Subject: Two-jaw air gripper for our small handling robots

Hello,

We build robot cells that load machine tools, and we need our own pneumatic parallel gripper for the wrist. It picks up turned and milled parts of up to 2 kg. Cells differ, so it must bolt to an adapter plate either flat or edge-on.

The jaws should open and close by 25.4 mm in total, in about 0.2 s, and share 400 N of grip at 6.9 bar with short fingers. Some fingers reach 152 mm from the gripper's centre line. The gripper must bear the full force there, and we need to know how much grip is left. With short fingers, the jaws should stay centred within 0.05 mm either way, even if one finger touches first.

Closed and without fingers, it may be 110 mm long, 60 mm wide and 45 mm thick, and weigh 700 g. Our fingers and plates use M5 screws and dowels, and our air fittings have 4 mm of M5 thread. Leave a place for an optional position sensor on M3 screws. The valve sits elsewhere and supplies filtered, dry air at 3 to 7 bar. The cells are guarded, run at 5 to 60 °C, and have fine dust and some coolant mist. Our fitters should be able to change the air seals with hand tools.

We expect to need 600 a year, and each should cost no more than 300 euros to make. Our supplier is a precision machine shop that works from bar. It can spend 5,000 euros on tooling, and one fitter with an arbor press and a vise does the assembly.

Please send us a proposal with the reasons behind it, and say plainly where it falls short.

Regards,
Purchasing, robot cells

# The design

**What the long finger asks**

Each jaw is to give 200 N. On a 152 mm finger that is 200 × 0.152 = 30.4 N m, which tries to tilt the jaw. This moment sizes the guides. If one jaw is blocked, the synchronizer must also carry the other jaw's whole piston force.

**Force and centring**

1. **Two pistons share one bore, head to head.** Air between them opens the jaws, and air behind both closes them. One larger piston could drive the second jaw through gears, but then half the grip would pass through the teeth in every cycle. Here the teeth carry only the difference between the jaws.

2. **The bore is 22.2 mm and the rod 7.96 mm.** Closing force is 0.69 × π/4 × (22.2² − 7.96²) = 233 N a jaw. I allow about 30 N for seal friction, still to be tested. Bush friction takes more, so the bore must still grow, as the check below shows. A 20 mm bore gives only 182 N, and a 9.5 mm rod in this bore 218 N, too little after friction. Opening gives 267 N.

3. **A pinion between two racks centres the jaws.** It has 30 teeth of module 0.5. The even number lets two identical racks face each other with a tooth gap at the centre. With one jaw blocked, tooth root stress is about 267 / (5.4 × 0.5 × 0.36) = 275 MPa, so the pinion is case-hardened 16MnCr5. Both meshes push its pin the same way, with 534 N together. The pin is therefore carried at both ends, in the pocket's floor and in the pinion cap.

**Guiding a 152 mm finger in a short block**

4. **Each jaw has two 9.485 mm shafts on a diagonal.** Each takes 15.2 N m, or 181 MPa in bending. With one long finger blocked, the synchronizer adds the other jaw's force, and each sees 2 × 181 = 362 MPa. Soft 420 stainless yields at about 345 MPa, and the shafts' fixed ends are not induction hardened, so the steel is 420 tempered to a yield of at least 600 MPa. An 8 mm shaft would see 2 × 302 = 604 MPa, which leaves no margin even then. Four shafts in a row beside the cylinder would need 26.2 + 4 × 12.7 = 77 mm before any walls, against 60 mm allowed. They go to the corners.

5. **The shafts run in oil-filled bronze bushes.** Two in line, 42.9 mm between middles, take 354 N each, or 4.7 MPa. Ball bushes would slide more easily, but two 3/8 inch ones take 44 mm, and the rack teeth sweep 33 mm between them. With jaws and gaps the gripper would be 117 mm long, over the 110 mm limit. They also cost more.

6. **The shafts pass through the opposite jaw.** If they ended at its inner face, they would leave their far bushes on opening. Each jaw has 10.2 mm clearance holes, and with the jaws closed the free ends lie 0.7 mm below its outer face.

7. **Only the shafts guide.** The piston head has 0.3 mm of room all round and the rod 0.22 mm in its cap, and the full force on the longest finger moves them up to 0.23 and 0.17 mm. A swinging jaw thus loads the seals but no metal; for a blocked long finger this is not yet worked out, and must be.

**The body and its air**

8. **The body is 50.8 × 38.1 × 56 mm.** Half its length is head 4.9, bumper 1.5, stroke 12.7, cap 8.7 and 0.2 mm of margin. Closing stops where the pistons meet, with 1.4 mm between body and jaws. Opening stops on polyurethane bumpers.

9. **Both air ports are on one broad face.** The middle port feeds the space between the pistons. The other feeds a 3.3 mm lengthwise gallery and, through ring grooves in the cylinder caps, both rod chambers. Two hoses suffice; only the optional sensor brings a cable.

10. **Body and jaws are milled 6061-T6.** Steel jaws would add about 280 g and break the mass limit. A casting die would exceed the tooling budget, and every bore would still need machining.

11. **Both jaws are one part, turned over.** This saves a drawing, a program and a fixture, which serves the cost aim. Each is 0.4 mm lower than the body on its sides, to clear the adapter plate. With open jaws the longest finger takes 0.3 mm of this at full force, but about 0.5 mm when blocked, so the jaws must be made lower or the plate must end at the body.

12. **The shafts are pressed into the jaws and screwed.** A 12.5 mm deep socket with 0.025 mm interference is meant to carry the finger's 15.2 N m a shaft without rocking. This must still be worked out for the loosest fit at 60 °C, as must the 30.4 N m of a blocked long finger. A flat on each rack's end keeps its teeth square to the pinion.

**Making**

- Body: milled and bored from both ends, then hard anodised.
- Jaws: milled, tumbled, anodised. Access is from the inner and finger faces, plus one side for the sensor target.
- Shafts: 420 stainless, tempered to a yield of at least 600 MPa, turned, induction hardened, ground. It cuts more slowly than soft bar. Rack teeth are cut before hardening.
- Pistons: 303 stainless, turned in one piece with their rods.
- Cylinder caps and pinion cap: turned 6061-T6, anodised.
- Pinion: turned, hobbed, case hardened, bore ground.
- Bought: eight bushes, eight wipers, nine nitrile O-rings, three circlips, two bumpers, an HK0306 needle bearing and its pin, screws and plugs.

**Assembly**

1. Seal the three air plugs in. Press in the bushes, size each pair in line, and add the wipers.
2. Push in the pistons with their seals and bumpers, then the cylinder caps and their circlips.
3. Press two shafts into each jaw, in a jig that holds the rack teeth square, and fit their screws.
4. Slide in each jaw group, with a shim guarding the wiper from the teeth. Fit the rod screw.
5. Shut the jaws on two 1.4 mm gauges and lower in the pinion, so both racks are timed alike.
6. Fit the pinion cap with its pin, seal and circlip. Leak-test at 7 bar. Wipe the blackened screws with oil.

To change seals, take out the pinion first, then the rod screws, jaw groups and cylinder caps. The shafts stay in their jaws. Oil the bushes while the jaws are out.

**Check against the brief**

- Stroke 25.4 mm: met, 2 × 12.7 mm.
- Grip 400 N: missed by calculation. Short fingers must reach past the body's edge, 25.4 mm out when it is mounted edge-on, where bush friction of 0.1 leaves 2 × (233 − 30) / (1 + 2 × 0.1 × 25.4 / 42.9) = 363 N. The bore must grow to about 23.1 mm, with its pistons, caps and seals. The seal friction allowance is still to be tested.
- Full force at 152 mm: met in shaft strength, with 181 MPa when both fingers grip and 362 MPa when one long finger is blocked, against a yield of at least 600 MPa. The blocked case is still missed in the shafts' press fit, which is sized for half its moment. Before release, socket depth and interference must be worked out for 2 × 15.2 = 30.4 N m a shaft. This case is then to be tested. The model does not yet have the reworked press fit. Bush friction of 0.1 leaves 200 / (1 + 2 × 0.1 × 152 / 42.9) = 117 N a jaw, about 235 N in all.
- Payload 2 kg: met at 6.9 bar with short fingers by calculation, if the grip test confirms 363 N. At a friction of 0.15, that holds 54 N against a weight of 20 N; the longest fingers hold about 35 N, which misses the usual twice the weight. Missed at 3 bar with fingers of any length: 2 × (101 − 30) / 1.12 = 127 N of grip holds 19 N with short fingers, less than the weight even without acceleration, and only 12 N with the longest. A pressure switch in your cell's closing line must keep the robot from lifting 2 kg below 5.5 bar, where short fingers hold 0.15 × 2 × (186 − 30) / 1.12 = 42 N. The longest fingers also need pads that hold such a part by its shape.
- Stroke time 0.2 s: to be tested, set by flow controls at the ports.
- Centring ±0.05 mm: to be tested. Two meshes with 0.02 mm backlash give ±0.01 mm, and bearing play adds to it. I expect about ±0.025 mm unloaded. When one finger touches first, shafts, teeth and pin also spring; that share has to be calculated before release.
- Size: met, 95.6 × 50.8 × 38.1 mm.
- Mass 700 g: met, 590 g.
- Mounting, fittings and sensor: met, except for the open jaws' clearance over the adapter plate when a long finger is blocked (point 11). Both mounting faces and both jaws have M5 threads and dowel holes, the ports are tapped 6 mm deep, and the sensor has M3 threads.
- 5 to 60 °C: met for the seals, as nitrile serves from about −35 to 80 °C. To be worked out for the long fingers: at 60 °C the aluminium jaws lose about 0.005 mm of their 0.025 mm press on the shafts.
- Dust and mist: to be tested. Wipers guard all eight bushes, but the piston rods have only their O-rings. The bushes have no oil holes, which would let mist in behind them, so they can be oiled only with the jaws out. The blackened screws can rust; they leave us with a film of oil, which your fitters must renew.
- Seal change with hand tools: to be tested. The O-rings need no press. The pinion cap's boss is only 1.65 mm high, too little for pliers to hold well, so it has a 0.9 mm groove under its rim, by which two seal picks lift the cap.
- Tooling and 300 euros: not costed. The machine shop must first quote for both at 600 a year. Equal jaws, bronze bushes and bar stock serve them.

Weak spots: the grip relaxes when air is lost, so the valve circuit must trap it. Bush play lets a 152 mm fingertip move about 0.12 mm either way, and with open jaws the shafts let it spring about 1 mm at 200 N. The wall round the wiper seats is only 0.8 mm under the lowered sensor strip, so the wipers have rubber jackets that press on it gently.

Can your cells supply at least 5.5 bar for 2 kg parts?

design.py (build123d, millimetres) builds the pieces and their assembly, and ends with product, the parts list, where each made piece names the folder of its shop programs. Its other words: bodies: what moves as one, the first standing still; joins: how the copies of a body hold; joints: a tree, each at 0 in the pose drawn; stops: copies that meet at the end of a range; couples: gears, screws, belts and cables; order: each copy with the way it comes from, and how far; show: about six seconds of the product at work; part_of: the larger machine; yearly: how many are made in a year; spec: the ratings, loads, sizes and flows of such a product; drives: what moves each axis; tools: tool points with their payload.

FILE: design.py
"""Wide-body pneumatic parallel gripper, 25.4 mm stroke, drawn closed. The jaws travel along y."""
import math

from build123d import *


# Block sizes
WIDTH = 50.8
HEIGHT = 38.1
BODY_L = 56
JAW_L = 18.4
GAP = 1.4  # between body and closed jaw; it can pinch, so the gripper works behind the robot's guard
STROKE = 12.7  # of each jaw
EDGE_BREAK = 0.2
LEAD = 0.3  # lead-in of bores, pockets and spigots
SMALL_LEAD = 0.2  # on narrow lands
SEAL_SLOPE = math.tan(math.radians(30))  # of the lead-ins that a seal passes
DRILL_POINT = 118
PITCH = {3: 0.5, 4: 0.7, 5: 0.8}  # ISO metric coarse
THREAD_MOUTH = 0.15  # countersink beyond the major diameter
BODY_END = BODY_L / 2
JAW_Y = BODY_END + GAP

# Guide shafts: two on each diagonal
GUIDE_X = 17.8
GUIDE_Z = 11.4
GUIDES = [(sx * GUIDE_X, sz * GUIDE_Z) for sx, sz in ((-1, 1), (1, 1), (1, -1), (-1, -1))]
RACK_AT, PLAIN_AT = OWN_GUIDES = GUIDES[0::2]
OTHER_GUIDES = GUIDES[1::2]
BUSH_BORE = 9.525  # 3/8 x 7/16 x 5/16 inch sintered bush; it ends short of the rack's travel
BUSH_OD = 11.11
BUSH_L = 7.94
BUSH_PRESS = 0.03  # it is sold this much over its seat; each pair is sized in line after pressing
WIPER_SEAT_D = 12.7  # for a 3/8 x 1/2 x 3/32 inch wiper
WIPER_L = 2.4
WIPER_SUNK = 0.1
WIPER_GRIP = 0.2  # of its lip on the shaft
WIPER_OD = WIPER_SEAT_D + 0.2  # its rubber jacket takes the interference, and spares the thin wall round the seat
WIPER_SEAT_DEPTH = WIPER_L + WIPER_SUNK
BUSH_SEAT_DEPTH = WIPER_SEAT_DEPTH + WIPER_SUNK + BUSH_L
GUIDE_RELIEF_D = 10  # between the bushes
SHAFT_D = BUSH_BORE - 0.04  # running fit, ground; the play also takes up the spread that their press fit gives a jaw's two shafts
SHAFT_L = 89
SHAFT_END_CHAMFER = 0.5
PRESS_LEAD, PRESS_SLOPE = 0.5, math.tan(math.radians(20))  # leads the fixed end into its socket
SHAFT_THREAD, SHAFT_THREAD_DEPTH = 5, 9

# The flatted spigots that clock rack shafts and rods, and their key pockets in the jaw; flats are from the axis
RACK_SPIGOT = dict(d=8.5, length=1.6, flat=3.6)
RACK_KEY = dict(d=9.2, depth=1.5, flat=RACK_SPIGOT["flat"])  # no play: the teeth stand square to the pinion
ROD_SPIGOT = dict(d=7, length=2, flat=2.9)
ROD_KEY = dict(d=7.7, depth=1.8, flat=ROD_SPIGOT["flat"] + 0.15)  # it only keeps the rod from spinning with its screw
KEY_CORNER = 2.1

# Sockets in the jaw, bored in one set-up to 0.005 in size and, like the bush seats, between centres. Depths include the key pockets
SOCKET_D, SOCKET_DEPTH = SHAFT_D - 0.025, 12.5  # press fit: it carries the finger's 15.2 N m without rocking, and holds three times its screw's torque; not yet sized for the 30.4 N m of a blocked long finger
PILOT_D, PILOT_DEPTH = 8, 5.5  # it centres the rod

# Cylinder and pistons. The shafts alone guide a jaw: head and rod touch only their seals
BORE = 22.2
BORE_LEAD = 0.7  # length of its lead-in
PISTON_D = BORE - 0.6  # the full force on the longest finger swings the head up to 0.23 aside
PISTON_BOSS_D = 11.5  # the closing stop; it keeps an air space between the heads
PISTON_BOSS = 0.8
PISTON_HEAD_L = 4.1
PISTON_BACK = PISTON_BOSS + PISTON_HEAD_L
PISTON_SEAL_Z = PISTON_BOSS + PISTON_HEAD_L / 2
PISTON_L = JAW_Y + PILOT_DEPTH
ROD_D = PILOT_D - 0.04
ROD_BORE = 8.4  # in the cap, where the same force moves the rod up to 0.17 aside
ROD_THREAD, ROD_THREAD_DEPTH = 4, 8.5
BUMPER_BORE, BUMPER_D, BUMPER_L = 7.8, 14, 1.5  # the opening stop; it grips the rod behind the head
BUMPER_GIVE = 0.3  # under an unthrottled blow

# O-rings (bore, cord) and their grooves (diameter, width)
PISTON_SEAL, PISTON_GROOVE = (18.5, 2), (18.85, 2.5)
ROD_SEAL, ROD_GROOVE = (7.65, 1.78), (10.9, 2.5)  # AS568-011
CAP_SEAL, CAP_GROOVE = (22, 1), (22.4, 1.3)
COVER_SEAL, COVER_GROOVE = (14.5, 1), (14.9, 1.3)

# DIN 472 circlips
CAP_CLIP = dict(bore=25, thick=1.2, groove=26.2, slot=1.3, lug=4.5, back=2.7, gap=5.2)
COVER_CLIP = dict(bore=19, thick=1, groove=20, slot=1.1, lug=4.1, back=2.2, gap=5)
CLIP_HOLE = 2

# Cylinder cap, measured from its nose
CAP_Y = PISTON_BACK + BUMPER_L + STROKE
CAP_SEAT_D = 24
CAP_MOUTH_D, CAP_MOUTH_DEPTH = CAP_CLIP["bore"], 3.5  # wider than the cap's seal, which passes the circlip groove untouched
CAP_LEAD_D = 24.8  # of the lead-in from mouth to seat
CAP_LEAD = (CAP_LEAD_D - CAP_SEAT_D) / 2 / SEAL_SLOPE
CAP_FIT = 0.12  # the hard coat on cap and seat takes 0.05 of this
CAP_D, CAP_FLANGE_D = CAP_SEAT_D - CAP_FIT, CAP_LEAD_D - CAP_FIT
CAP_PLAY = 0.15  # to the step in the bore; the air holds the cap against its circlip
CAP_SEAT_DEPTH = BODY_END - CAP_Y + CAP_PLAY
CAP_FLANGE_Z = CAP_SEAT_DEPTH - CAP_MOUTH_DEPTH
CAP_RIM_L = 5.9  # leaves DIN 472's edge of 1.8 outside the circlip
CAP_L = 8.7
CAP_BOSS_D = 13.5
CAP_AIR_GROOVE, CAP_AIR_Z = (17, 1.6), 1.7
CAP_AIR_HOLES, CAP_AIR_R = 3, 9.8
CAP_SEAL_Z = 3.9  # beyond the air drilling, with 1.35 of rim between it and the circlip
ROD_SEAL_Z = (2.4, 6.1)
CAP_CLIP_Y = CAP_Y + CAP_RIM_L

# Air: M5 x 0.8 ports. The middle one opens; the other closes, through a gallery to both rod chambers
PORT_THREAD, PORT_DEPTH = 5, 6  # for push-in fittings with 4 mm of thread
AIR_X = -8.3
AIR_Y = 21
AIR_D = 2
AIR_DEPTH = 12
PLUG_THREAD, PLUG_DEPTH, PLUG_L = 3, 4, 3
PLUG_SUNK = 0.15
GALLERY_Z = 13.6
GALLERY_PLUG_L = 3
GALLERY_THREAD, GALLERY_THREAD_DEPTH = 4, 4.3  # it is drilled from both ends with its plugs' tap drill

# Seat for the sensor bracket on the body, and holes for its target on the jaw
STRIP_X = 4
STRIP_DEPTH = 0.5
SENSOR_THREAD, SENSOR_DEPTH = 3, 6
SENSOR_HOLES = [(8.6, 22.2), (8.6, -13.5)]
TARGET_DEPTH = 4.5  # the target's screws go in 3.5 at most, clear of the shaft below
TARGET_HOLES = [(22.4, y) for y in (3.2, 9.6)]

# Mounting faces: M5 threads and H7 holes for ISO 8734 dowels
MOUNT_THREAD = 5
MOUNT_DOWEL_D, MOUNT_DOWEL_DEPTH = 4, 5
NARROW_SCREWS_Y, NARROW_DEPTH = 22.5, 9
NARROW_DOWELS_Y = 14.5
BROAD_X, BROAD_Y, BROAD_DEPTH = 7.5, 14, 6.5
BROAD_SCREWS = [(sx * BROAD_X, sy * BROAD_Y) for sx, sy in ((-1, -1), (1, -1), (1, 1), (-1, 1))]
BROAD_DOWELS = [(0, -BROAD_Y), (0, BROAD_Y)]
REAM_STOCK = 0.2
REAM_RUNOUT = 0.5

# Synchronizer; depths are from the narrow mounting face
MODULE = 0.5
TEETH = 30
PRESSURE_ANGLE = 20
BACKLASH = 0.01  # on each of pinion and rack; pinions are roll-tested, and picked to run free in their body
PITCH_R = MODULE * TEETH / 2
PINION_D = MODULE * (TEETH + 2)
PINION_L = 6
PINION_DEPTH = 4.4
PINION_PLAY = 0.15
RACK_STEP = math.pi * MODULE
RACK_LINE = GUIDE_Z - PITCH_R  # pitch line, from the shaft's axis
RACK_TOP = RACK_LINE + MODULE
RACK_GAPS = range(-10, 3)  # counted from the gap that meshes when closed
RACK_RUNOUT = 4.6  # of the tooth tips' flat past the pinion's axis, at both ends of the travel
RACK_OVERRUN = 0.3  # of the travel past the closed place, so that the pistons meet before a pinion tooth meets the flat's end
NEEDLE_BORE, NEEDLE_OD, NEEDLE_D, NEEDLE_N, NEEDLE_WALL = 3, 6.5, 1.25, 8, 0.5  # HK0306
PINION_BORE = NEEDLE_OD - 0.015  # N6, the cup's press fit
PIN_L = 11.8
PIN_HOLE = NEEDLE_BORE + 0.01  # in the pocket's floor: it carries the pin's inner end, which slips in
PIN_SEAT = 2.3
POCKET_D = 16.5
POCKET_DEPTH = PINION_DEPTH + PINION_L + PINION_PLAY
COVER_SEAT_D = COVER_CLIP["bore"]
COVER_SEAT_DEPTH = 2.45
COVER_FLANGE = 0.7
COVER_PLAY = 0.1
COVER_CLIP_DEPTH = COVER_SEAT_DEPTH - COVER_FLANGE - COVER_PLAY  # this circlip bears no thrust; its edge is 0.65, not DIN 472's 1.5
COVER_DEPTH = PINION_DEPTH - PINION_PLAY
COVER_L = COVER_DEPTH - 0.1
COVER_STEP = COVER_DEPTH - COVER_SEAT_DEPTH
COVER_FLANGE_D = COVER_SEAT_D - 0.02  # g6 in H7: it carries the pin's outer end
COVER_SPIGOT_D = POCKET_D - 0.2
COVER_BOSS_D = 9
COVER_GRIP_D, COVER_GRIP_L = 7.5, 0.9  # groove under the boss's rim, by which seal picks lift the cap
COVER_SEAL_Z = COVER_STEP - COVER_GROOVE[1] / 2
COVER_PIN_D, COVER_PIN_DEPTH = NEEDLE_BORE - 0.02, 3.3  # the pin is pressed to the floor of this hole

# Jaw
JAW_UNDER = 0.4  # its sides clear a plate that the body is screwed to; the full force on the longest finger takes 0.3 of it
JAW_W, JAW_H = WIDTH - 2 * JAW_UNDER, HEIGHT - 2 * JAW_UNDER
CLEARANCE_D = 10.2  # for the other jaw's shafts
SHAFT_SCREW_HOLE = (5.5, 9, 3.6)  # hole, counterbore, its depth
ROD_SCREW_HOLE = (4.5, 8, 10)
SCREW_L = 10
FINGER_THREAD, FINGER_DEPTH = 5, 10  # finger mount: M5 threads, and H7 holes for ISO 8734 dowels
FINGER_X, FINGER_Z = 21, 11.1
FINGER_SCREWS = [(-FINGER_X, 0), (0, FINGER_Z), (FINGER_X, 0), (0, -FINGER_Z)]
FINGER_DOWEL_D, FINGER_DOWEL_DEPTH, FINGER_DOWEL_X = 5, 8, 12.7
FINGER_DOWELS = [(-FINGER_DOWEL_X, 0), (FINGER_DOWEL_X, 0)]

# Where the shafts lie, and the teeth along them
SHAFT_Y = JAW_Y + SOCKET_DEPTH - SHAFT_L  # the free end
RACK_Z = [-SHAFT_Y + k * RACK_STEP for k in RACK_GAPS]
RACK_FLAT = (-SHAFT_Y - STROKE - BUMPER_GIVE - RACK_RUNOUT, -SHAFT_Y + RACK_OVERRUN + RACK_RUNOUT)

UP = (Align.CENTER, Align.CENTER, Align.MIN)


def core(d):
    """Tap drill of a metric thread."""
    return round(d - PITCH[d], 2)


def drilled_depth(d, depth):
    """Full-diameter depth of the tap drill under a thread."""
    return depth + 1.6 * PITCH[d]


def point(d):
    """Length of a drill's point."""
    return d / 2 / math.tan(math.radians(DRILL_POINT / 2))


def turned(*corners):
    """A solid of revolution about z through (diameter, z) corners."""
    with BuildPart() as solid:
        with BuildSketch(Plane.XZ):
            Polygon(*[(d / 2, z) for d, z in corners], align=None)
        revolve(axis=Axis.Z)
    return solid.part


def drilled(d, depth):
    return turned((0, 0), (d, 0), (d, -depth), (0, -depth - point(d)))


def bored(d, depth, lead=LEAD):
    return turned((0, 0), (d + 2 * lead, 0), (d, -lead), (d, -depth), (0, -depth))


def tapped(d, depth):
    end = drilled_depth(d, depth)
    return turned((0, 0), (d + 2 * THREAD_MOUTH, 0), (d, -THREAD_MOUTH), (d, -depth), (core(d), -depth), (core(d), -end), (0, -end - point(core(d))))


def reamed(d, depth):
    pilot, end = d - REAM_STOCK, depth + REAM_RUNOUT
    return turned((0, 0), (d + 2 * SMALL_LEAD, 0), (d, -SMALL_LEAD), (d, -depth), (pilot, -depth), (pilot, -end), (0, -end - point(pilot)))


def groove(size, z, rim):
    """The ring that a groove (diameter, width), centred on z, takes out as far as the diameter rim."""
    d, width = size
    return turned((d, z - width / 2), (rim, z - width / 2), (rim, z + width / 2), (d, z + width / 2))


def clip_groove(clip, rim):
    """The groove of a circlip that stands on z = 0 and bears on the groove's outer wall."""
    return groove((clip["groove"], clip["slot"]), clip["thick"] - clip["slot"] / 2, rim)


def sink(tool, way, places):
    """Cuts a hole's shape at each place in a face that looks along way."""
    with Locations(*[Location(Plane(place, z_dir=way)) for place in places]):
        add(tool, mode=Mode.SUBTRACT)


def spigot_corners(spigot, end):
    """Outline of a spigot, from its root to the axis."""
    neck = spigot["d"]
    return [(neck, end - spigot["length"]), (neck, end - LEAD), (neck - 2 * LEAD, end), (0, end)]


def shaft_end_corners(keyed, d=SHAFT_D):
    """Outline of a shaft's fixed end, from where its lead-in leaves the diameter d."""
    nose = SHAFT_D - 2 * PRESS_LEAD * PRESS_SLOPE
    shoulder = SHAFT_L - RACK_SPIGOT["length"] if keyed else SHAFT_L
    tip = spigot_corners(RACK_SPIGOT, SHAFT_L) if keyed else [(0, SHAFT_L)]
    return [(d, shoulder - (d - nose) / 2 / PRESS_SLOPE), (nose, shoulder), *tip]


def rod_corners():
    """Outline of a piston from the back of its head; a ramp leads the rod seals on."""
    ramp = (ROD_D - ROD_SPIGOT["d"]) / 2 / SEAL_SLOPE
    return [(PISTON_D, PISTON_BACK - SMALL_LEAD), (PISTON_D - 2 * SMALL_LEAD, PISTON_BACK), (ROD_D, PISTON_BACK),
            (ROD_D, PISTON_L - ROD_SPIGOT["length"] - ramp), *spigot_corners(ROD_SPIGOT, PISTON_L)]


def flat(height, start, end):
    """Mills a flat on the +y side of a shaft."""
    with Locations((0, height, start)):
        Box(BUSH_OD, BUSH_OD, end - start, align=(Align.CENTER, Align.MIN, Align.MIN), mode=Mode.SUBTRACT)


def key_flat(spigot, end):
    """Mills a spigot's flat and its lead-in."""
    height = spigot["flat"]
    flat(height, end - spigot["length"], end)
    with BuildSketch(Plane.YZ) as lead_in:
        Polygon((height - LEAD, end), (height, end - LEAD), (height, end), align=None)
    extrude(lead_in.sketch, amount=spigot["d"], both=True, mode=Mode.SUBTRACT)


def make_body():
    top, side = HEIGHT / 2, WIDTH / 2
    with BuildPart() as body:
        Box(WIDTH, BODY_L, HEIGHT)
        with Locations((STRIP_X, 0, top)):
            Box(WIDTH, BODY_L, STRIP_DEPTH, align=(Align.MIN, Align.CENTER, Align.MAX), mode=Mode.SUBTRACT)
        step = body.edges().filter_by(Axis.Y).filter_by_position(Axis.X, STRIP_X - 1, STRIP_X + 1)
        chamfer(body.edges() - step, EDGE_BREAK)

        # From each end: cylinder with cap seat, mouth and circlip groove, seats of wipers and bushes, and the air gallery
        seat = CAP_SEAT_DEPTH
        cylinder = turned((0, 0), (CAP_MOUTH_D + 2 * LEAD, 0), (CAP_MOUTH_D, -LEAD), (CAP_MOUTH_D, -CAP_MOUTH_DEPTH),
                          (CAP_LEAD_D, -CAP_MOUTH_DEPTH), (CAP_SEAT_D, -CAP_MOUTH_DEPTH - CAP_LEAD), (CAP_SEAT_D, -seat),
                          (BORE + 2 * BORE_LEAD * SEAL_SLOPE, -seat), (BORE, -seat - BORE_LEAD), (BORE, -BODY_END), (0, -BODY_END))
        for s in (-1, 1):
            way, y = (0, s, 0), s * BODY_END
            sink(cylinder, way, [(0, y, 0)])
            sink(clip_groove(CAP_CLIP, BORE), way, [(0, s * CAP_CLIP_Y, 0)])
            sink(bored(WIPER_SEAT_D, WIPER_SEAT_DEPTH), way, [(x, y, z) for x, z in GUIDES])
            sink(bored(BUSH_OD, BUSH_SEAT_DEPTH - WIPER_SEAT_DEPTH), way, [(x, y - s * WIPER_SEAT_DEPTH, z) for x, z in GUIDES])
            sink(drilled(GUIDE_RELIEF_D, BODY_END), way, [(x, y, z) for x, z in GUIDES])
            sink(tapped(GALLERY_THREAD, GALLERY_THREAD_DEPTH), way, [(AIR_X, y, GALLERY_Z)])
            sink(drilled(core(GALLERY_THREAD), BODY_END), way, [(AIR_X, y, GALLERY_Z)])

        # Top: both ports, the plugged cross drilling, and the sensor bracket's threads
        opening, closing, plugged = (0, 0, top), (AIR_X, -AIR_Y, top), (AIR_X, AIR_Y, top)
        sink(tapped(PORT_THREAD, PORT_DEPTH), (0, 0, 1), [opening, closing])
        sink(tapped(PLUG_THREAD, PLUG_DEPTH), (0, 0, 1), [plugged])
        sink(drilled(AIR_D, AIR_DEPTH), (0, 0, 1), [opening, closing, plugged])
        sink(tapped(SENSOR_THREAD, SENSOR_DEPTH), (0, 0, 1), [(x, y, top - STRIP_DEPTH) for x, y in SENSOR_HOLES])

        # Pinion pocket with its cap's seat, circlip groove and pin hole
        way = (-1, 0, 0)
        sink(bored(COVER_SEAT_D, COVER_SEAT_DEPTH, SMALL_LEAD), way, [(-side, 0, 0)])
        sink(clip_groove(COVER_CLIP, POCKET_D), way, [(COVER_CLIP_DEPTH - side, 0, 0)])
        sink(bored(POCKET_D, POCKET_DEPTH - COVER_SEAT_DEPTH, SMALL_LEAD), way, [(COVER_SEAT_DEPTH - side, 0, 0)])
        sink(bored(PIN_HOLE, PIN_SEAT, SMALL_LEAD), way, [(POCKET_DEPTH - side, 0, 0)])
        sink(bored(NEEDLE_BORE - REAM_STOCK, PIN_SEAT + REAM_RUNOUT, SMALL_LEAD), way, [(POCKET_DEPTH - side, 0, 0)])

        # Narrow and broad mounting faces
        sink(tapped(MOUNT_THREAD, NARROW_DEPTH), way, [(-side, s * NARROW_SCREWS_Y, 0) for s in (-1, 1)])
        sink(reamed(MOUNT_DOWEL_D, MOUNT_DOWEL_DEPTH), way, [(-side, s * NARROW_DOWELS_Y, 0) for s in (-1, 1)])
        sink(tapped(MOUNT_THREAD, BROAD_DEPTH), (0, 0, -1), [(x, y, -top) for x, y in BROAD_SCREWS])
        sink(reamed(MOUNT_DOWEL_D, MOUNT_DOWEL_DEPTH), (0, 0, -1), [(x, y, -top) for x, y in BROAD_DOWELS])
    return body.part


def key_pocket(key, depth):
    """The D-shaped pocket for a spigot, from a jaw's inner face along +y, its flat toward -z."""
    with BuildPart() as pocket:
        with BuildSketch(Plane.XZ) as outline:
            Circle(key["d"] / 2)
            with Locations((0, -key["flat"])):
                Rectangle(key["d"], key["d"], align=(Align.CENTER, Align.MAX), mode=Mode.SUBTRACT)
            fillet(outline.vertices().group_by(Axis.Y)[0], KEY_CORNER)
        extrude(amount=-depth)
    return pocket.part


def make_jaw():
    """The inner face lies on y = 0. Both jaws are this piece, one turned over."""
    inward, outward = (0, -1, 0), (0, 1, 0)
    with BuildPart() as jaw:
        Box(JAW_W, JAW_L, JAW_H, align=(Align.CENTER, Align.MIN, Align.CENTER))
        chamfer(jaw.edges(), EDGE_BREAK)

        # Sockets for its own shafts and rod; those of rack shaft and rod end in key pockets
        sink(bored(SOCKET_D, SOCKET_DEPTH), inward, [(PLAIN_AT[0], 0, PLAIN_AT[1])])
        for (x, z), d, depth, key in ((RACK_AT, SOCKET_D, SOCKET_DEPTH, RACK_KEY), ((0, 0), PILOT_D, PILOT_DEPTH, ROD_KEY)):
            sink(bored(d, depth - key["depth"]), inward, [(x, 0, z)])
            with Locations((x, 0, z)):
                add(key_pocket(key, depth), mode=Mode.SUBTRACT)

        # Clearance for the other jaw's shafts
        sink(bored(CLEARANCE_D, JAW_L), inward, [(x, 0, z) for x, z in OTHER_GUIDES])
        sink(bored(CLEARANCE_D, JAW_L, THREAD_MOUTH), outward, [(x, JAW_L, z) for x, z in OTHER_GUIDES])

        # Counterbored screw holes
        for (hole, counterbore, depth), places in ((SHAFT_SCREW_HOLE, OWN_GUIDES), (ROD_SCREW_HOLE, [(0, 0)])):
            sink(bored(counterbore, depth, THREAD_MOUTH), outward, [(x, JAW_L, z) for x, z in places])
            sink(drilled(hole, JAW_L), outward, [(x, JAW_L, z) for x, z in places])

        # Finger mount and sensor target
        sink(tapped(FINGER_THREAD, FINGER_DEPTH), outward, [(x, JAW_L, z) for x, z in FINGER_SCREWS])
        sink(reamed(FINGER_DOWEL_D, FINGER_DOWEL_DEPTH), outward, [(x, JAW_L, z) for x, z in FINGER_DOWELS])
        sink(tapped(SENSOR_THREAD, TARGET_DEPTH), (0, 0, 1), [(x, y, JAW_H / 2) for x, y in TARGET_HOLES])
    return jaw.part


def shaft_blank(keyed):
    """The free end lies on z = 0; the other end is pressed and screwed into its jaw."""
    with BuildPart() as shaft:
        add(turned((0, 0), (SHAFT_D - 2 * SHAFT_END_CHAMFER, 0), (SHAFT_D, SHAFT_END_CHAMFER), *shaft_end_corners(keyed)))
        sink(tapped(SHAFT_THREAD, SHAFT_THREAD_DEPTH), (0, 0, 1), [(0, 0, SHAFT_L)])
    return shaft.part


def make_plain_shaft():
    with BuildPart() as shaft:
        add(shaft_blank(keyed=False))
    return shaft.part


def make_rack_shaft():
    """The teeth lie on the side of the spigot's flat; in work they stay between the bushes."""
    slope = math.tan(math.radians(PRESSURE_ANGLE))
    half = RACK_STEP / 4 + BACKLASH / 2
    root, tip = -1.25 * MODULE, 1.25 * MODULE
    with BuildPart() as shaft:
        add(shaft_blank(keyed=True))
        key_flat(RACK_SPIGOT, SHAFT_L)
        flat(RACK_TOP, *RACK_FLAT)
        with BuildSketch(Plane.YZ):
            with Locations(*[(RACK_LINE, z) for z in RACK_Z]):
                Polygon((root, -half - root * slope), (tip, -half - tip * slope), (tip, half + tip * slope), (root, half + root * slope), align=None)
        extrude(amount=SHAFT_D, both=True, mode=Mode.SUBTRACT)
    return shaft.part


def make_piston():
    """Head and rod in one; the boss that meets the other piston lies on z = 0."""
    with BuildPart() as piston:
        add(turned((0, 0), (PISTON_BOSS_D, 0), (PISTON_BOSS_D, PISTON_BOSS), (PISTON_D - 2 * SMALL_LEAD, PISTON_BOSS), (PISTON_D, PISTON_BOSS + SMALL_LEAD), *rod_corners()))
        add(groove(PISTON_GROOVE, PISTON_SEAL_Z, BORE), mode=Mode.SUBTRACT)
        key_flat(ROD_SPIGOT, PISTON_L)
        sink(tapped(ROD_THREAD, ROD_THREAD_DEPTH), (0, 0, 1), [(0, 0, PISTON_L)])
    return piston.part


def make_cylinder_cap():
    """The nose lies on z = 0. Air comes in by the ring groove and leaves through the nose, however the cap is turned."""
    with BuildPart() as cap:
        add(turned((0, 0), (CAP_D - 2 * SMALL_LEAD, 0), (CAP_D, SMALL_LEAD), (CAP_D, CAP_FLANGE_Z - CAP_LEAD), (CAP_FLANGE_D, CAP_FLANGE_Z),
                   (CAP_FLANGE_D, CAP_RIM_L), (CAP_BOSS_D, CAP_RIM_L), (CAP_BOSS_D, CAP_L - LEAD), (CAP_BOSS_D - 2 * LEAD, CAP_L), (0, CAP_L)))
        sink(bored(ROD_BORE, CAP_L), (0, 0, 1), [(0, 0, CAP_L)])
        sink(bored(ROD_BORE, CAP_L), (0, 0, -1), [(0, 0, 0)])
        add(groove(CAP_GROOVE, CAP_SEAL_Z, CAP_SEAT_D), mode=Mode.SUBTRACT)
        add(groove(CAP_AIR_GROOVE, CAP_AIR_Z, CAP_SEAT_D), mode=Mode.SUBTRACT)
        for z in ROD_SEAL_Z:
            add(groove(ROD_GROOVE, z, ROD_D), mode=Mode.SUBTRACT)
        with PolarLocations(CAP_AIR_R, CAP_AIR_HOLES):
            Cylinder(AIR_D / 2, CAP_AIR_Z, align=UP, mode=Mode.SUBTRACT)
    return cap.part


def tooth_flank(side):
    """Points on the involute of the tooth that points along +x."""
    pressure = math.radians(PRESSURE_ANGLE)
    base, points = PITCH_R * math.cos(pressure), []
    for k in range(6):
        r = base + (PINION_D / 2 - base) * (k / 5) ** 1.5
        roll = math.acos(base / r)
        angle = (RACK_STEP / 2 - BACKLASH) / (2 * PITCH_R) + math.tan(pressure) - pressure - math.tan(roll) + roll
        points.append((r * math.cos(angle), side * r * math.sin(angle)))
    return points


def make_pinion():
    root_r = PITCH_R - 1.25 * MODULE
    with BuildSketch() as tooth:
        with BuildLine():
            right, left = Spline(*tooth_flank(-1)), Spline(*tooth_flank(1))
            ThreePointArc(right @ 1, (PINION_D / 2, 0), left @ 1)
            Polyline(left @ 0, (left @ 0) * 0.9, (right @ 0) * 0.9, right @ 0)
        make_face()
    with BuildPart() as pinion:
        with BuildSketch():
            Circle(root_r)
            with PolarLocations(0, TEETH):
                add(tooth.sketch)
        extrude(amount=PINION_L)
        for z, s in ((0, 1), (PINION_L, -1)):  # the teeth slide into mesh
            add(turned((PINION_D - 2 * LEAD, z), (PINION_D + 2 * LEAD, z), (PINION_D + 2 * LEAD, z + 2 * s * LEAD)), mode=Mode.SUBTRACT)
            sink(bored(PINION_BORE, PINION_L), (0, 0, -s), [(0, 0, z)])
    return pinion.part


def make_pinion_cap():
    """The face toward the pinion lies on z = 0; the pin is pressed into it."""
    flange = COVER_STEP + COVER_FLANGE
    with BuildPart() as cap:
        add(turned((0, 0), (COVER_SPIGOT_D - 2 * LEAD, 0), (COVER_SPIGOT_D, LEAD), (COVER_SPIGOT_D, COVER_STEP), (COVER_FLANGE_D - 2 * SMALL_LEAD, COVER_STEP),
                   (COVER_FLANGE_D, COVER_STEP + SMALL_LEAD), (COVER_FLANGE_D, flange), (COVER_GRIP_D, flange),
                   (COVER_GRIP_D, flange + COVER_GRIP_L), (COVER_BOSS_D, flange + COVER_GRIP_L),
                   (COVER_BOSS_D, COVER_L - LEAD), (COVER_BOSS_D - 2 * LEAD, COVER_L), (0, COVER_L)))
        add(groove(COVER_GROOVE, COVER_SEAL_Z, POCKET_D), mode=Mode.SUBTRACT)
        sink(bored(COVER_PIN_D, COVER_PIN_DEPTH), (0, 0, -1), [(0, 0, 0)])
    return cap.part


# Bought parts
def make_guide_bush():
    with BuildPart() as bush:
        Cylinder((BUSH_OD + BUSH_PRESS) / 2, BUSH_L, align=UP)
        Cylinder(BUSH_BORE / 2, BUSH_L, align=UP, mode=Mode.SUBTRACT)
        chamfer(bush.edges().filter_by(GeomType.CIRCLE), SMALL_LEAD)
    return bush.part


def make_shaft_wiper():
    """A rubber-jacketed rim that is pressed into the bore, and a lip that points outward."""
    lip, heel, rim = SHAFT_D - 2 * WIPER_GRIP, BUSH_BORE + 0.6, WIPER_SEAT_D - 1.2
    with BuildPart() as wiper:
        add(turned((heel, 0), (WIPER_OD - 2 * LEAD, 0), (WIPER_OD, LEAD), (WIPER_OD, WIPER_L), (rim, WIPER_L), (rim, WIPER_L / 2),
                   (heel, WIPER_L), (lip, WIPER_L), (lip, WIPER_L - LEAD), (heel, WIPER_L / 3)))
    return wiper.part


def make_bumper():
    with BuildPart() as bumper:
        Cylinder(BUMPER_D / 2, BUMPER_L, align=UP)
        Cylinder(BUMPER_BORE / 2, BUMPER_L, align=UP, mode=Mode.SUBTRACT)
    return bumper.part


def make_o_ring(bore, cord):
    with BuildPart() as ring:
        Torus((bore + cord) / 2, cord / 2)
    return ring.part


def make_circlip(size):
    outer, gap, back, lug = size["groove"] / 2, size["gap"], size["back"], size["lug"]
    reach, across = outer - lug + CLIP_HOLE, gap / 2 + CLIP_HOLE
    turn = math.asin(across / reach)
    with BuildPart() as ring:
        with BuildSketch() as outline:
            Circle(outer + back)
            with Locations((0, -0.2 * back)):
                Circle(outer - 0.8 * back, mode=Mode.SUBTRACT)  # it thins toward its lugs
            with Locations(Rot(0, 0, math.degrees(turn))):
                with Locations((-gap / 4, -outer)):
                    Rectangle(2 * CLIP_HOLE + gap / 2, 2 * lug)
            mirror(about=Plane.YZ)
            Circle(outer, mode=Mode.INTERSECT)
            Rectangle(gap, 2 * outer, align=(Align.CENTER, Align.MAX), mode=Mode.SUBTRACT)
            fillet(outline.vertices(), 0.2 * back)
            with Locations(*[(s * across, -reach * math.cos(turn)) for s in (-1, 1)]):
                Circle(CLIP_HOLE / 2, mode=Mode.SUBTRACT)
        extrude(amount=size["thick"])
    return ring.part


def make_needle_cup():
    with BuildPart() as cup:
        Cylinder(NEEDLE_OD / 2, PINION_L, align=UP)
        fillet(cup.edges().filter_by(GeomType.CIRCLE), 0.8 * NEEDLE_WALL)
        with Locations((0, 0, PINION_L / 2)):
            Cylinder(NEEDLE_OD / 2 - NEEDLE_WALL, PINION_L - 2 * NEEDLE_WALL, mode=Mode.SUBTRACT)
            Cylinder(NEEDLE_BORE / 2 + 0.2 * NEEDLE_D, PINION_L, mode=Mode.SUBTRACT)
    return cup.part


def make_needles():
    middle, room = (NEEDLE_BORE + NEEDLE_D) / 2, PINION_L - 2 * NEEDLE_WALL
    with BuildPart() as needles:
        with Locations((0, 0, PINION_L / 2)):
            Cylinder(middle + 0.25 * NEEDLE_D, room - 0.2)  # the cage
            Cylinder(middle - 0.2 * NEEDLE_D, room, mode=Mode.SUBTRACT)
            with PolarLocations(middle, NEEDLE_N):
                Cylinder(NEEDLE_D / 2 - 0.01, room - 1)
    return needles.part


def make_pinion_pin():
    with BuildPart() as pin:
        Cylinder(NEEDLE_BORE / 2, PIN_L, align=UP)
        fillet(pin.edges().filter_by(GeomType.CIRCLE), LEAD)
    return pin.part


def make_socket_screw(d, length, key, socket, head_d=0, head_l=0):
    """A cap screw; without a head, a set screw."""
    tip = 0.6 * PITCH[d]
    head = [(d, 0), (head_d, 0), (head_d, head_l - LEAD), (head_d - 2 * LEAD, head_l)] if head_d else [(d, -SMALL_LEAD), (d - 2 * SMALL_LEAD, 0)]
    with BuildPart() as screw:
        add(turned((0, -length), (d - 2 * tip, -length), (d, tip - length), *head, (0, head_l)))
        with BuildSketch(Plane.XY.offset(head_l)):
            RegularPolygon(key / 2, 6, major_radius=False)
        extrude(amount=-socket, mode=Mode.SUBTRACT)
    return screw.part


# Places. Jaw B's half of the gripper is turned over about the pinion's axis to give jaw A's.
CENTRE = Pos(0, 0, HEIGHT / 2)
HALVES = [CENTRE * Rot(180, 0, 0), CENTRE]


def lengthwise(y, at=(0, 0)):
    """Two places, in half A and half B, with z pointing outward along the travel."""
    return [half * Pos(at[0], y, at[1]) * Rot(-90, 0, 0) for half in HALVES]


def in_pocket(depth):
    """A place on the pinion's axis, with z pointing out of the pocket."""
    return CENTRE * Pos(depth - WIDTH / 2, 0, 0) * Rot(0, -90, 0)


def in_guides(y, guides=GUIDES):
    return [lengthwise(y, at)[half] for half in (0, 1) for at in guides]


if __name__ == "__main__":
    jaw, rack_shaft, plain_shaft, piston, cylinder_cap = make_jaw(), make_rack_shaft(), make_plain_shaft(), make_piston(), make_cylinder_cap()
    bush, wiper, bumper, cap_clip = make_guide_bush(), make_shaft_wiper(), make_bumper(), make_circlip(CAP_CLIP)
    piston_seal, rod_seal, cap_seal = make_o_ring(*PISTON_SEAL), make_o_ring(*ROD_SEAL), make_o_ring(*CAP_SEAL)
    shaft_screw = make_socket_screw(SHAFT_THREAD, SCREW_L, key=3, socket=2.7, head_d=8.5, head_l=3.5)
    rod_screw = make_socket_screw(ROD_THREAD, SCREW_L, key=3, socket=2.2, head_d=7, head_l=4)
    air_plug = make_socket_screw(PLUG_THREAD, PLUG_L, key=1.5, socket=1.2)
    gallery_plug = make_socket_screw(GALLERY_THREAD, GALLERY_PLUG_L, key=2, socket=1.5)
    assembly = Compound(children=[
        CENTRE * make_body(),  # Body-1
        *[half * Pos(0, JAW_Y, 0) * jaw for half in HALVES],  # Jaw
        *[place * rack_shaft for place in lengthwise(SHAFT_Y, RACK_AT)],  # Rack shaft
        *[place * plain_shaft for place in lengthwise(SHAFT_Y, PLAIN_AT)],  # Plain shaft
        *[place * shaft_screw for place in in_guides(JAW_Y + JAW_L - SHAFT_SCREW_HOLE[2], OWN_GUIDES)],  # Shaft screw
        *[place * bush for place in in_guides(BODY_END - BUSH_SEAT_DEPTH)],  # Guide bush
        *[place * wiper for place in in_guides(BODY_END - WIPER_SEAT_DEPTH)],  # Shaft wiper
        *[place * piston for place in lengthwise(0)],  # Piston
        *[place * piston_seal for place in lengthwise(PISTON_SEAL_Z)],  # Piston seal
        *[place * bumper for place in lengthwise(PISTON_BACK)],  # Bumper
        *[place * rod_screw for place in lengthwise(JAW_Y + JAW_L - ROD_SCREW_HOLE[2])],  # Rod screw
        *[place * cylinder_cap for place in lengthwise(CAP_Y)],  # Cylinder cap
        *[place * cap_seal for place in lengthwise(CAP_Y + CAP_SEAL_Z)],  # Cylinder cap seal
        *[place * rod_seal for z in ROD_SEAL_Z for place in lengthwise(CAP_Y + z)],  # Rod seal
        *[place * cap_clip for place in lengthwise(CAP_CLIP_Y)],  # Cylinder cap circlip
        in_pocket(PINION_DEPTH + PINION_L) * make_pinion(),  # Pinion-1
        in_pocket(PINION_DEPTH + PINION_L) * make_needle_cup(),  # Needle bearing cup-1
        in_pocket(PINION_DEPTH + PINION_L) * make_needles(),  # Needle bearing needles-1
        in_pocket(COVER_DEPTH - COVER_PIN_DEPTH + PIN_L) * make_pinion_pin(),  # Pinion pin-1
        in_pocket(COVER_DEPTH) * make_pinion_cap(),  # Pinion cap-1
        in_pocket(COVER_DEPTH - COVER_SEAL_Z) * make_o_ring(*COVER_SEAL),  # Pinion cap seal-1
        in_pocket(COVER_CLIP_DEPTH) * make_circlip(COVER_CLIP),  # Pinion cap circlip-1
        Pos(AIR_X, AIR_Y, HEIGHT - PLUG_SUNK) * air_plug,  # Air plug-1
        *[CENTRE * Pos(AIR_X, s * (BODY_END - PLUG_SUNK), GALLERY_Z) * Rot(-90 * s, 0, 0) * gallery_plug for s in (-1, 1)],  # Gallery plug
    ])


def copies(name, *numbers):
    return [f"{name}-{n}" for n in numbers]


def o_ring(size):
    return {"bought": "ORING {}x{}".format(*size), "material": "rubber NBR", "finish": "black rubber"}


def circlip(size):
    return {"bought": "bore circlip DIN 472 {bore} x {thick}, groove {groove} x {slot}".format(**size), "material": "spring steel", "finish": "blackened spring steel", "flexible": True}


def jaw_group(n):
    return [f"{name}-{n}" for name in ("Jaw", "Rack shaft", "Plain shaft", "Piston", "Piston seal", "Bumper", "Rod screw")] + copies("Shaft screw", 2 * n - 1, 2 * n)


def put(names, way, travel):
    return {"put": names, "from": way, "travel": travel}


ENDS = {1: [0, -1, 0], 2: [0, 1, 0]}
POCKET_WAY = [-1, 0, 0]
ORDER = [{"put": ["Body-1"]}, put(["Air plug-1"], [0, 0, 1], 10)]
for n, way in ENDS.items():
    ORDER += [put([f"Gallery plug-{n}"], way, 10), put(copies("Guide bush", *range(4 * n - 3, 4 * n + 1)), way, 20)]
# Here a sizing mandrel is pushed through each pair of bushes
ORDER += [put(copies("Shaft wiper", *range(4 * n - 3, 4 * n + 1)), way, 10) for n, way in ENDS.items()]
# Everything is greased. Each piston goes in with its rod's flat turned as its jaw's key pocket will be; its seal keeps it so
for n, way in ENDS.items():
    back = [-v for v in way]
    ORDER += [
        {"group": f"piston {n}", "steps": [{"put": [f"Piston-{n}"]}, put([f"Piston seal-{n}"], back, 10), put([f"Bumper-{n}"], way, 35)]},
        put([f"@piston {n}"], way, 35),
        {"group": f"cap {n}", "steps": [{"put": [f"Cylinder cap-{n}"]}, put([f"Rod seal-{n}"], back, 10), put([f"Rod seal-{n + 2}"], way, 10), put([f"Cylinder cap seal-{n}"], back, 10)]},
        put([f"@cap {n}"], way, 20),
        put([f"Cylinder cap circlip-{n}"], way, 15),
    ]
# Each jaw takes its shafts on the press, in a jig whose anvil holds the rack's tooth tips square. It then goes into the body
# as one group, while air on the middle port holds the rods out and a split shim guards the wiper's lip from the teeth
for n, way in ENDS.items():
    back = [-v for v in way]
    ORDER += [
        {"group": f"jaw {n}", "steps": [{"put": [f"Jaw-{n}"]}, put([f"Rack shaft-{n}"], back, 15), put([f"Plain shaft-{n}"], back, 15),
                                        put(copies("Shaft screw", 2 * n - 1, 2 * n), way, 20)]},
        put([f"@jaw {n}"], way, 85),
        put([f"Rod screw-{n}"], way, 25),
    ]
# Timing: a vise shuts the jaws on two gauges as thick as GAP. Only then do both racks take the pinion in the middle of its pocket
ORDER += [
    {"group": "pinion", "steps": [{"put": ["Pinion-1"]}, put(["Needle bearing cup-1", "Needle bearing needles-1"], POCKET_WAY, 10)]},
    put(["@pinion"], POCKET_WAY, 15),
    {"group": "pinion cap", "steps": [{"put": ["Pinion cap-1"]}, put(["Pinion pin-1"], [1, 0, 0], 5), put(["Pinion cap seal-1"], [1, 0, 0], 15)]},
    put(["@pinion cap"], POCKET_WAY, 15),
    put(["Pinion cap circlip-1"], POCKET_WAY, 10),
]

BAR = 6.9  # 100 psi
JAW_FORCE = 200  # N at the jaw, half of the rated grip: about what the seals' friction leaves of the closing force
CLOSING_FORCE = round(BAR / 10 * math.pi / 4 * (BORE ** 2 - ROD_D ** 2))
FINGER_L = 152  # the longest finger. The bushes' friction leaves it 120 N of grip; the structure bears the full force there, but the shafts' press fit is not yet sized for a blocked finger
JAW_SPEED = round(STROKE / 0.2)
MM_PER_DEGREE = math.radians(PITCH_R)
AXIS_Z = HEIGHT / 2
NEEDLE_BEARING = "drawn cup needle bearing HK0306, 3 x 6.5 x 6"

# Supply: filtered air at 3 to 7 bar from a four-way valve outside. The middle port feeds the space between the pistons
# (opens), the other port both rod chambers (closes). Meter-out flow controls in both ports set the stroke to 0.2 s.
# There are no electrics, so there are no cables.
product = {
    "name": "Wide-body pneumatic parallel gripper",
    "yearly": 600,
    "pieces": {
        "Body": {"folder": "body", "material": "aluminium 6061-T6", "finish": "#2e2c34 black anodised aluminium"},
        "Jaw": {"folder": "jaw", "material": "aluminium 6061-T6", "finish": "#332d37 black anodised aluminium"},
        "Rack shaft": {"folder": "rack_shaft", "material": "stainless steel 420, tempered to a yield of at least 600 MPa", "finish": "ground stainless steel"},
        "Plain shaft": {"folder": "plain_shaft", "material": "stainless steel 420, tempered to a yield of at least 600 MPa", "finish": "ground stainless steel"},
        "Piston": {"folder": "piston", "material": "stainless steel 303", "finish": "stainless steel"},
        "Cylinder cap": {"folder": "cylinder_cap", "material": "aluminium 6061-T6", "finish": "grey anodised aluminium"},
        "Pinion": {"folder": "pinion", "material": "case-hardening steel 16MnCr5", "finish": "steel"},
        "Pinion cap": {"folder": "pinion_cap", "material": "aluminium 6061-T6", "finish": "#2e2c34 black anodised aluminium"},
        "Guide bush": {"bought": f"sintered bronze bush {BUSH_BORE} x {BUSH_OD} x {BUSH_L}", "material": "sintered bronze SINT-A50, oil-soaked", "finish": "bronze, brass-coloured", "grams": 1.35},
        "Shaft wiper": {"bought": "press-in shaft wiper seal 3/8 x 1/2 x 3/32 inch, nitrile, rubber-covered outside", "material": "rubber NBR", "finish": "black rubber", "grams": 0.2},
        "Bumper": {"bought": f"polyurethane cushion washer {BUMPER_BORE} x {BUMPER_D} x {BUMPER_L}, 90 Shore A", "material": "TPU", "finish": "amber rubber", "grams": 0.2},
        "Piston seal": o_ring(PISTON_SEAL),
        "Rod seal": o_ring(ROD_SEAL),
        "Cylinder cap seal": o_ring(CAP_SEAL),
        "Pinion cap seal": o_ring(COVER_SEAL),
        "Cylinder cap circlip": circlip(CAP_CLIP),
        "Pinion cap circlip": circlip(COVER_CLIP),
        "Needle bearing cup": {"bought": NEEDLE_BEARING, "material": "case-hardened sheet steel", "finish": "bright steel", "grams": 0.55},
        "Needle bearing needles": {"bought": NEEDLE_BEARING, "material": "bearing steel 100Cr6 needles in a steel cage", "finish": "bright steel", "grams": 0.4},
        "Pinion pin": {"bought": f"hardened and ground needle roller DIN 5402 {NEEDLE_BORE} x {PIN_L}, grade G2", "material": "bearing steel 100Cr6, hardened to 60 HRC", "finish": "ground steel", "grams": 0.65},
        # The six jaw screws go in with removable thread locker: M5 to 4 N m, M4 to 2.2 N m
        "Shaft screw": {"bought": f"low-head socket cap screw DIN 7984 M{SHAFT_THREAD}x{SCREW_L}", "material": "steel 10.9", "finish": "blackened steel", "grams": 2.7,
                        "threads": [{"male": True, "d": SHAFT_THREAD, "pitch": PITCH[SHAFT_THREAD], "from": [0, 0, 0], "to": [0, 0, -SCREW_L]}]},
        "Rod screw": {"bought": f"ISO4762 M{ROD_THREAD}x{SCREW_L}", "finish": "blackened steel"},
        "Air plug": {"bought": f"ISO4026 M{PLUG_THREAD}x{PLUG_L}", "finish": "blackened steel"},
        "Gallery plug": {"bought": f"ISO4026 M{GALLERY_THREAD}x{GALLERY_PLUG_L}", "finish": "blackened steel"},
    },
    "bodies": {"body": ["Body-1"], "jaw A": jaw_group(1), "jaw B": jaw_group(2), "pinion": ["Pinion-1", "Needle bearing cup-1"]},
    "joins": [
        *[[name, "Body-1", "press"] for name in copies("Guide bush", *range(1, 9)) + copies("Shaft wiper", *range(1, 9))],
        *[[f"{shaft}-{n}", f"Jaw-{n}", "press"] for shaft in ("Rack shaft", "Plain shaft") for n in ENDS],
        *[[f"Bumper-{n}", f"Piston-{n}", "press"] for n in ENDS],
        ["Pinion pin-1", "Pinion cap-1", "press"],
        ["Needle bearing cup-1", "Pinion-1", "press"],
        *[[name, "Body-1", "glue"] for name in ["Air plug-1", *copies("Gallery plug", 1, 2)]],  # anaerobic thread sealant
    ],
    "joints": [
        {"name": "jaw A", "type": "slide", "on": "body", "moves": "jaw A", "at": [0, -JAW_Y, AXIS_Z], "axis": ENDS[1], "range": [0, STROKE]},
        {"name": "jaw B", "type": "slide", "on": "body", "moves": "jaw B", "at": [0, JAW_Y, AXIS_Z], "axis": ENDS[2], "range": [0, STROKE]},
        {"name": "pinion", "type": "hinge", "on": "body", "moves": "pinion", "at": [-GUIDE_X, 0, AXIS_Z], "axis": POCKET_WAY},
    ],
    "couples": [
        {"follows": "pinion", "drive": "jaw A", "ratio": 1 / MM_PER_DEGREE, "between": ["Pinion-1", "Rack shaft-1"]},
        {"follows": "jaw B", "drive": "pinion", "ratio": MM_PER_DEGREE, "between": ["Rack shaft-2", "Pinion-1"]},
    ],
    "stops": [
        {"joint": "jaw A", "at": 0, "between": ["Piston-1", "Piston-2"]},
        {"joint": "jaw A", "at": STROKE, "between": ["Bumper-1", "Cylinder cap-1"]},
        {"joint": "jaw B", "at": 0, "between": ["Piston-2", "Piston-1"]},
        {"joint": "jaw B", "at": STROKE, "between": ["Bumper-2", "Cylinder cap-2"]},
    ],
    "drives": [
        {"joint": "jaw A", "by": ["Body-1", "Piston-1"], "rated": JAW_FORCE, "peak": CLOSING_FORCE, "speed": JAW_SPEED},
        {"joint": "jaw B", "by": ["Body-1", "Piston-2"], "rated": JAW_FORCE, "peak": CLOSING_FORCE, "speed": JAW_SPEED},
    ],
    "tools": [{"on": "Jaw-1", "at": [0, -JAW_Y - JAW_L, AXIS_Z], "payload_kg": 2}],
    "order": ORDER,
    "show": [{"move": {"jaw A": to}, "seconds": seconds} for to, seconds in ((STROKE, 1.6), (0, 1.6), (STROKE, 0.7), (0, 0.7), (STROKE, 0.7), (0, 0.7))],
    "part_of": "industrial robot",
    "spec": {
        "size": [2 * (JAW_Y + JAW_L), WIDTH, HEIGHT],
        "grams": 590,
        "mates": [["Body-1", "M5"], ["Jaw-1", "M5"], ["Jaw-2", "M5"]],
        "work": [{"drive": "jaw A", "by": "fluid", "out": "jaw B", "travel": STROKE, "newtons": JAW_FORCE, "rated": CLOSING_FORCE}],
        "loads": [
            {"in": "Body-1", "bar": 7},
            *[{"on": f"Jaw-{n}", "newtons": JAW_FORCE, "way": way, "at": [FINGER_L, way[1] * (JAW_Y + JAW_L), AXIS_Z]} for n, way in ENDS.items()],
        ],
        "flows": [
            {"of": "air", "bar": 7, "in": [0, 0, HEIGHT - 1], "out": [0, 0, AXIS_Z - CAP_AIR_R], "bore": 1.5},
            *[{"of": "air", "bar": 7, "in": [AIR_X, -AIR_Y, HEIGHT - 1], "out": [0, s * (CAP_Y - STROKE / 2), AXIS_Z - CAP_AIR_R], "bore": 1.5} for s in (-1, 1)],
        ],
    },
}
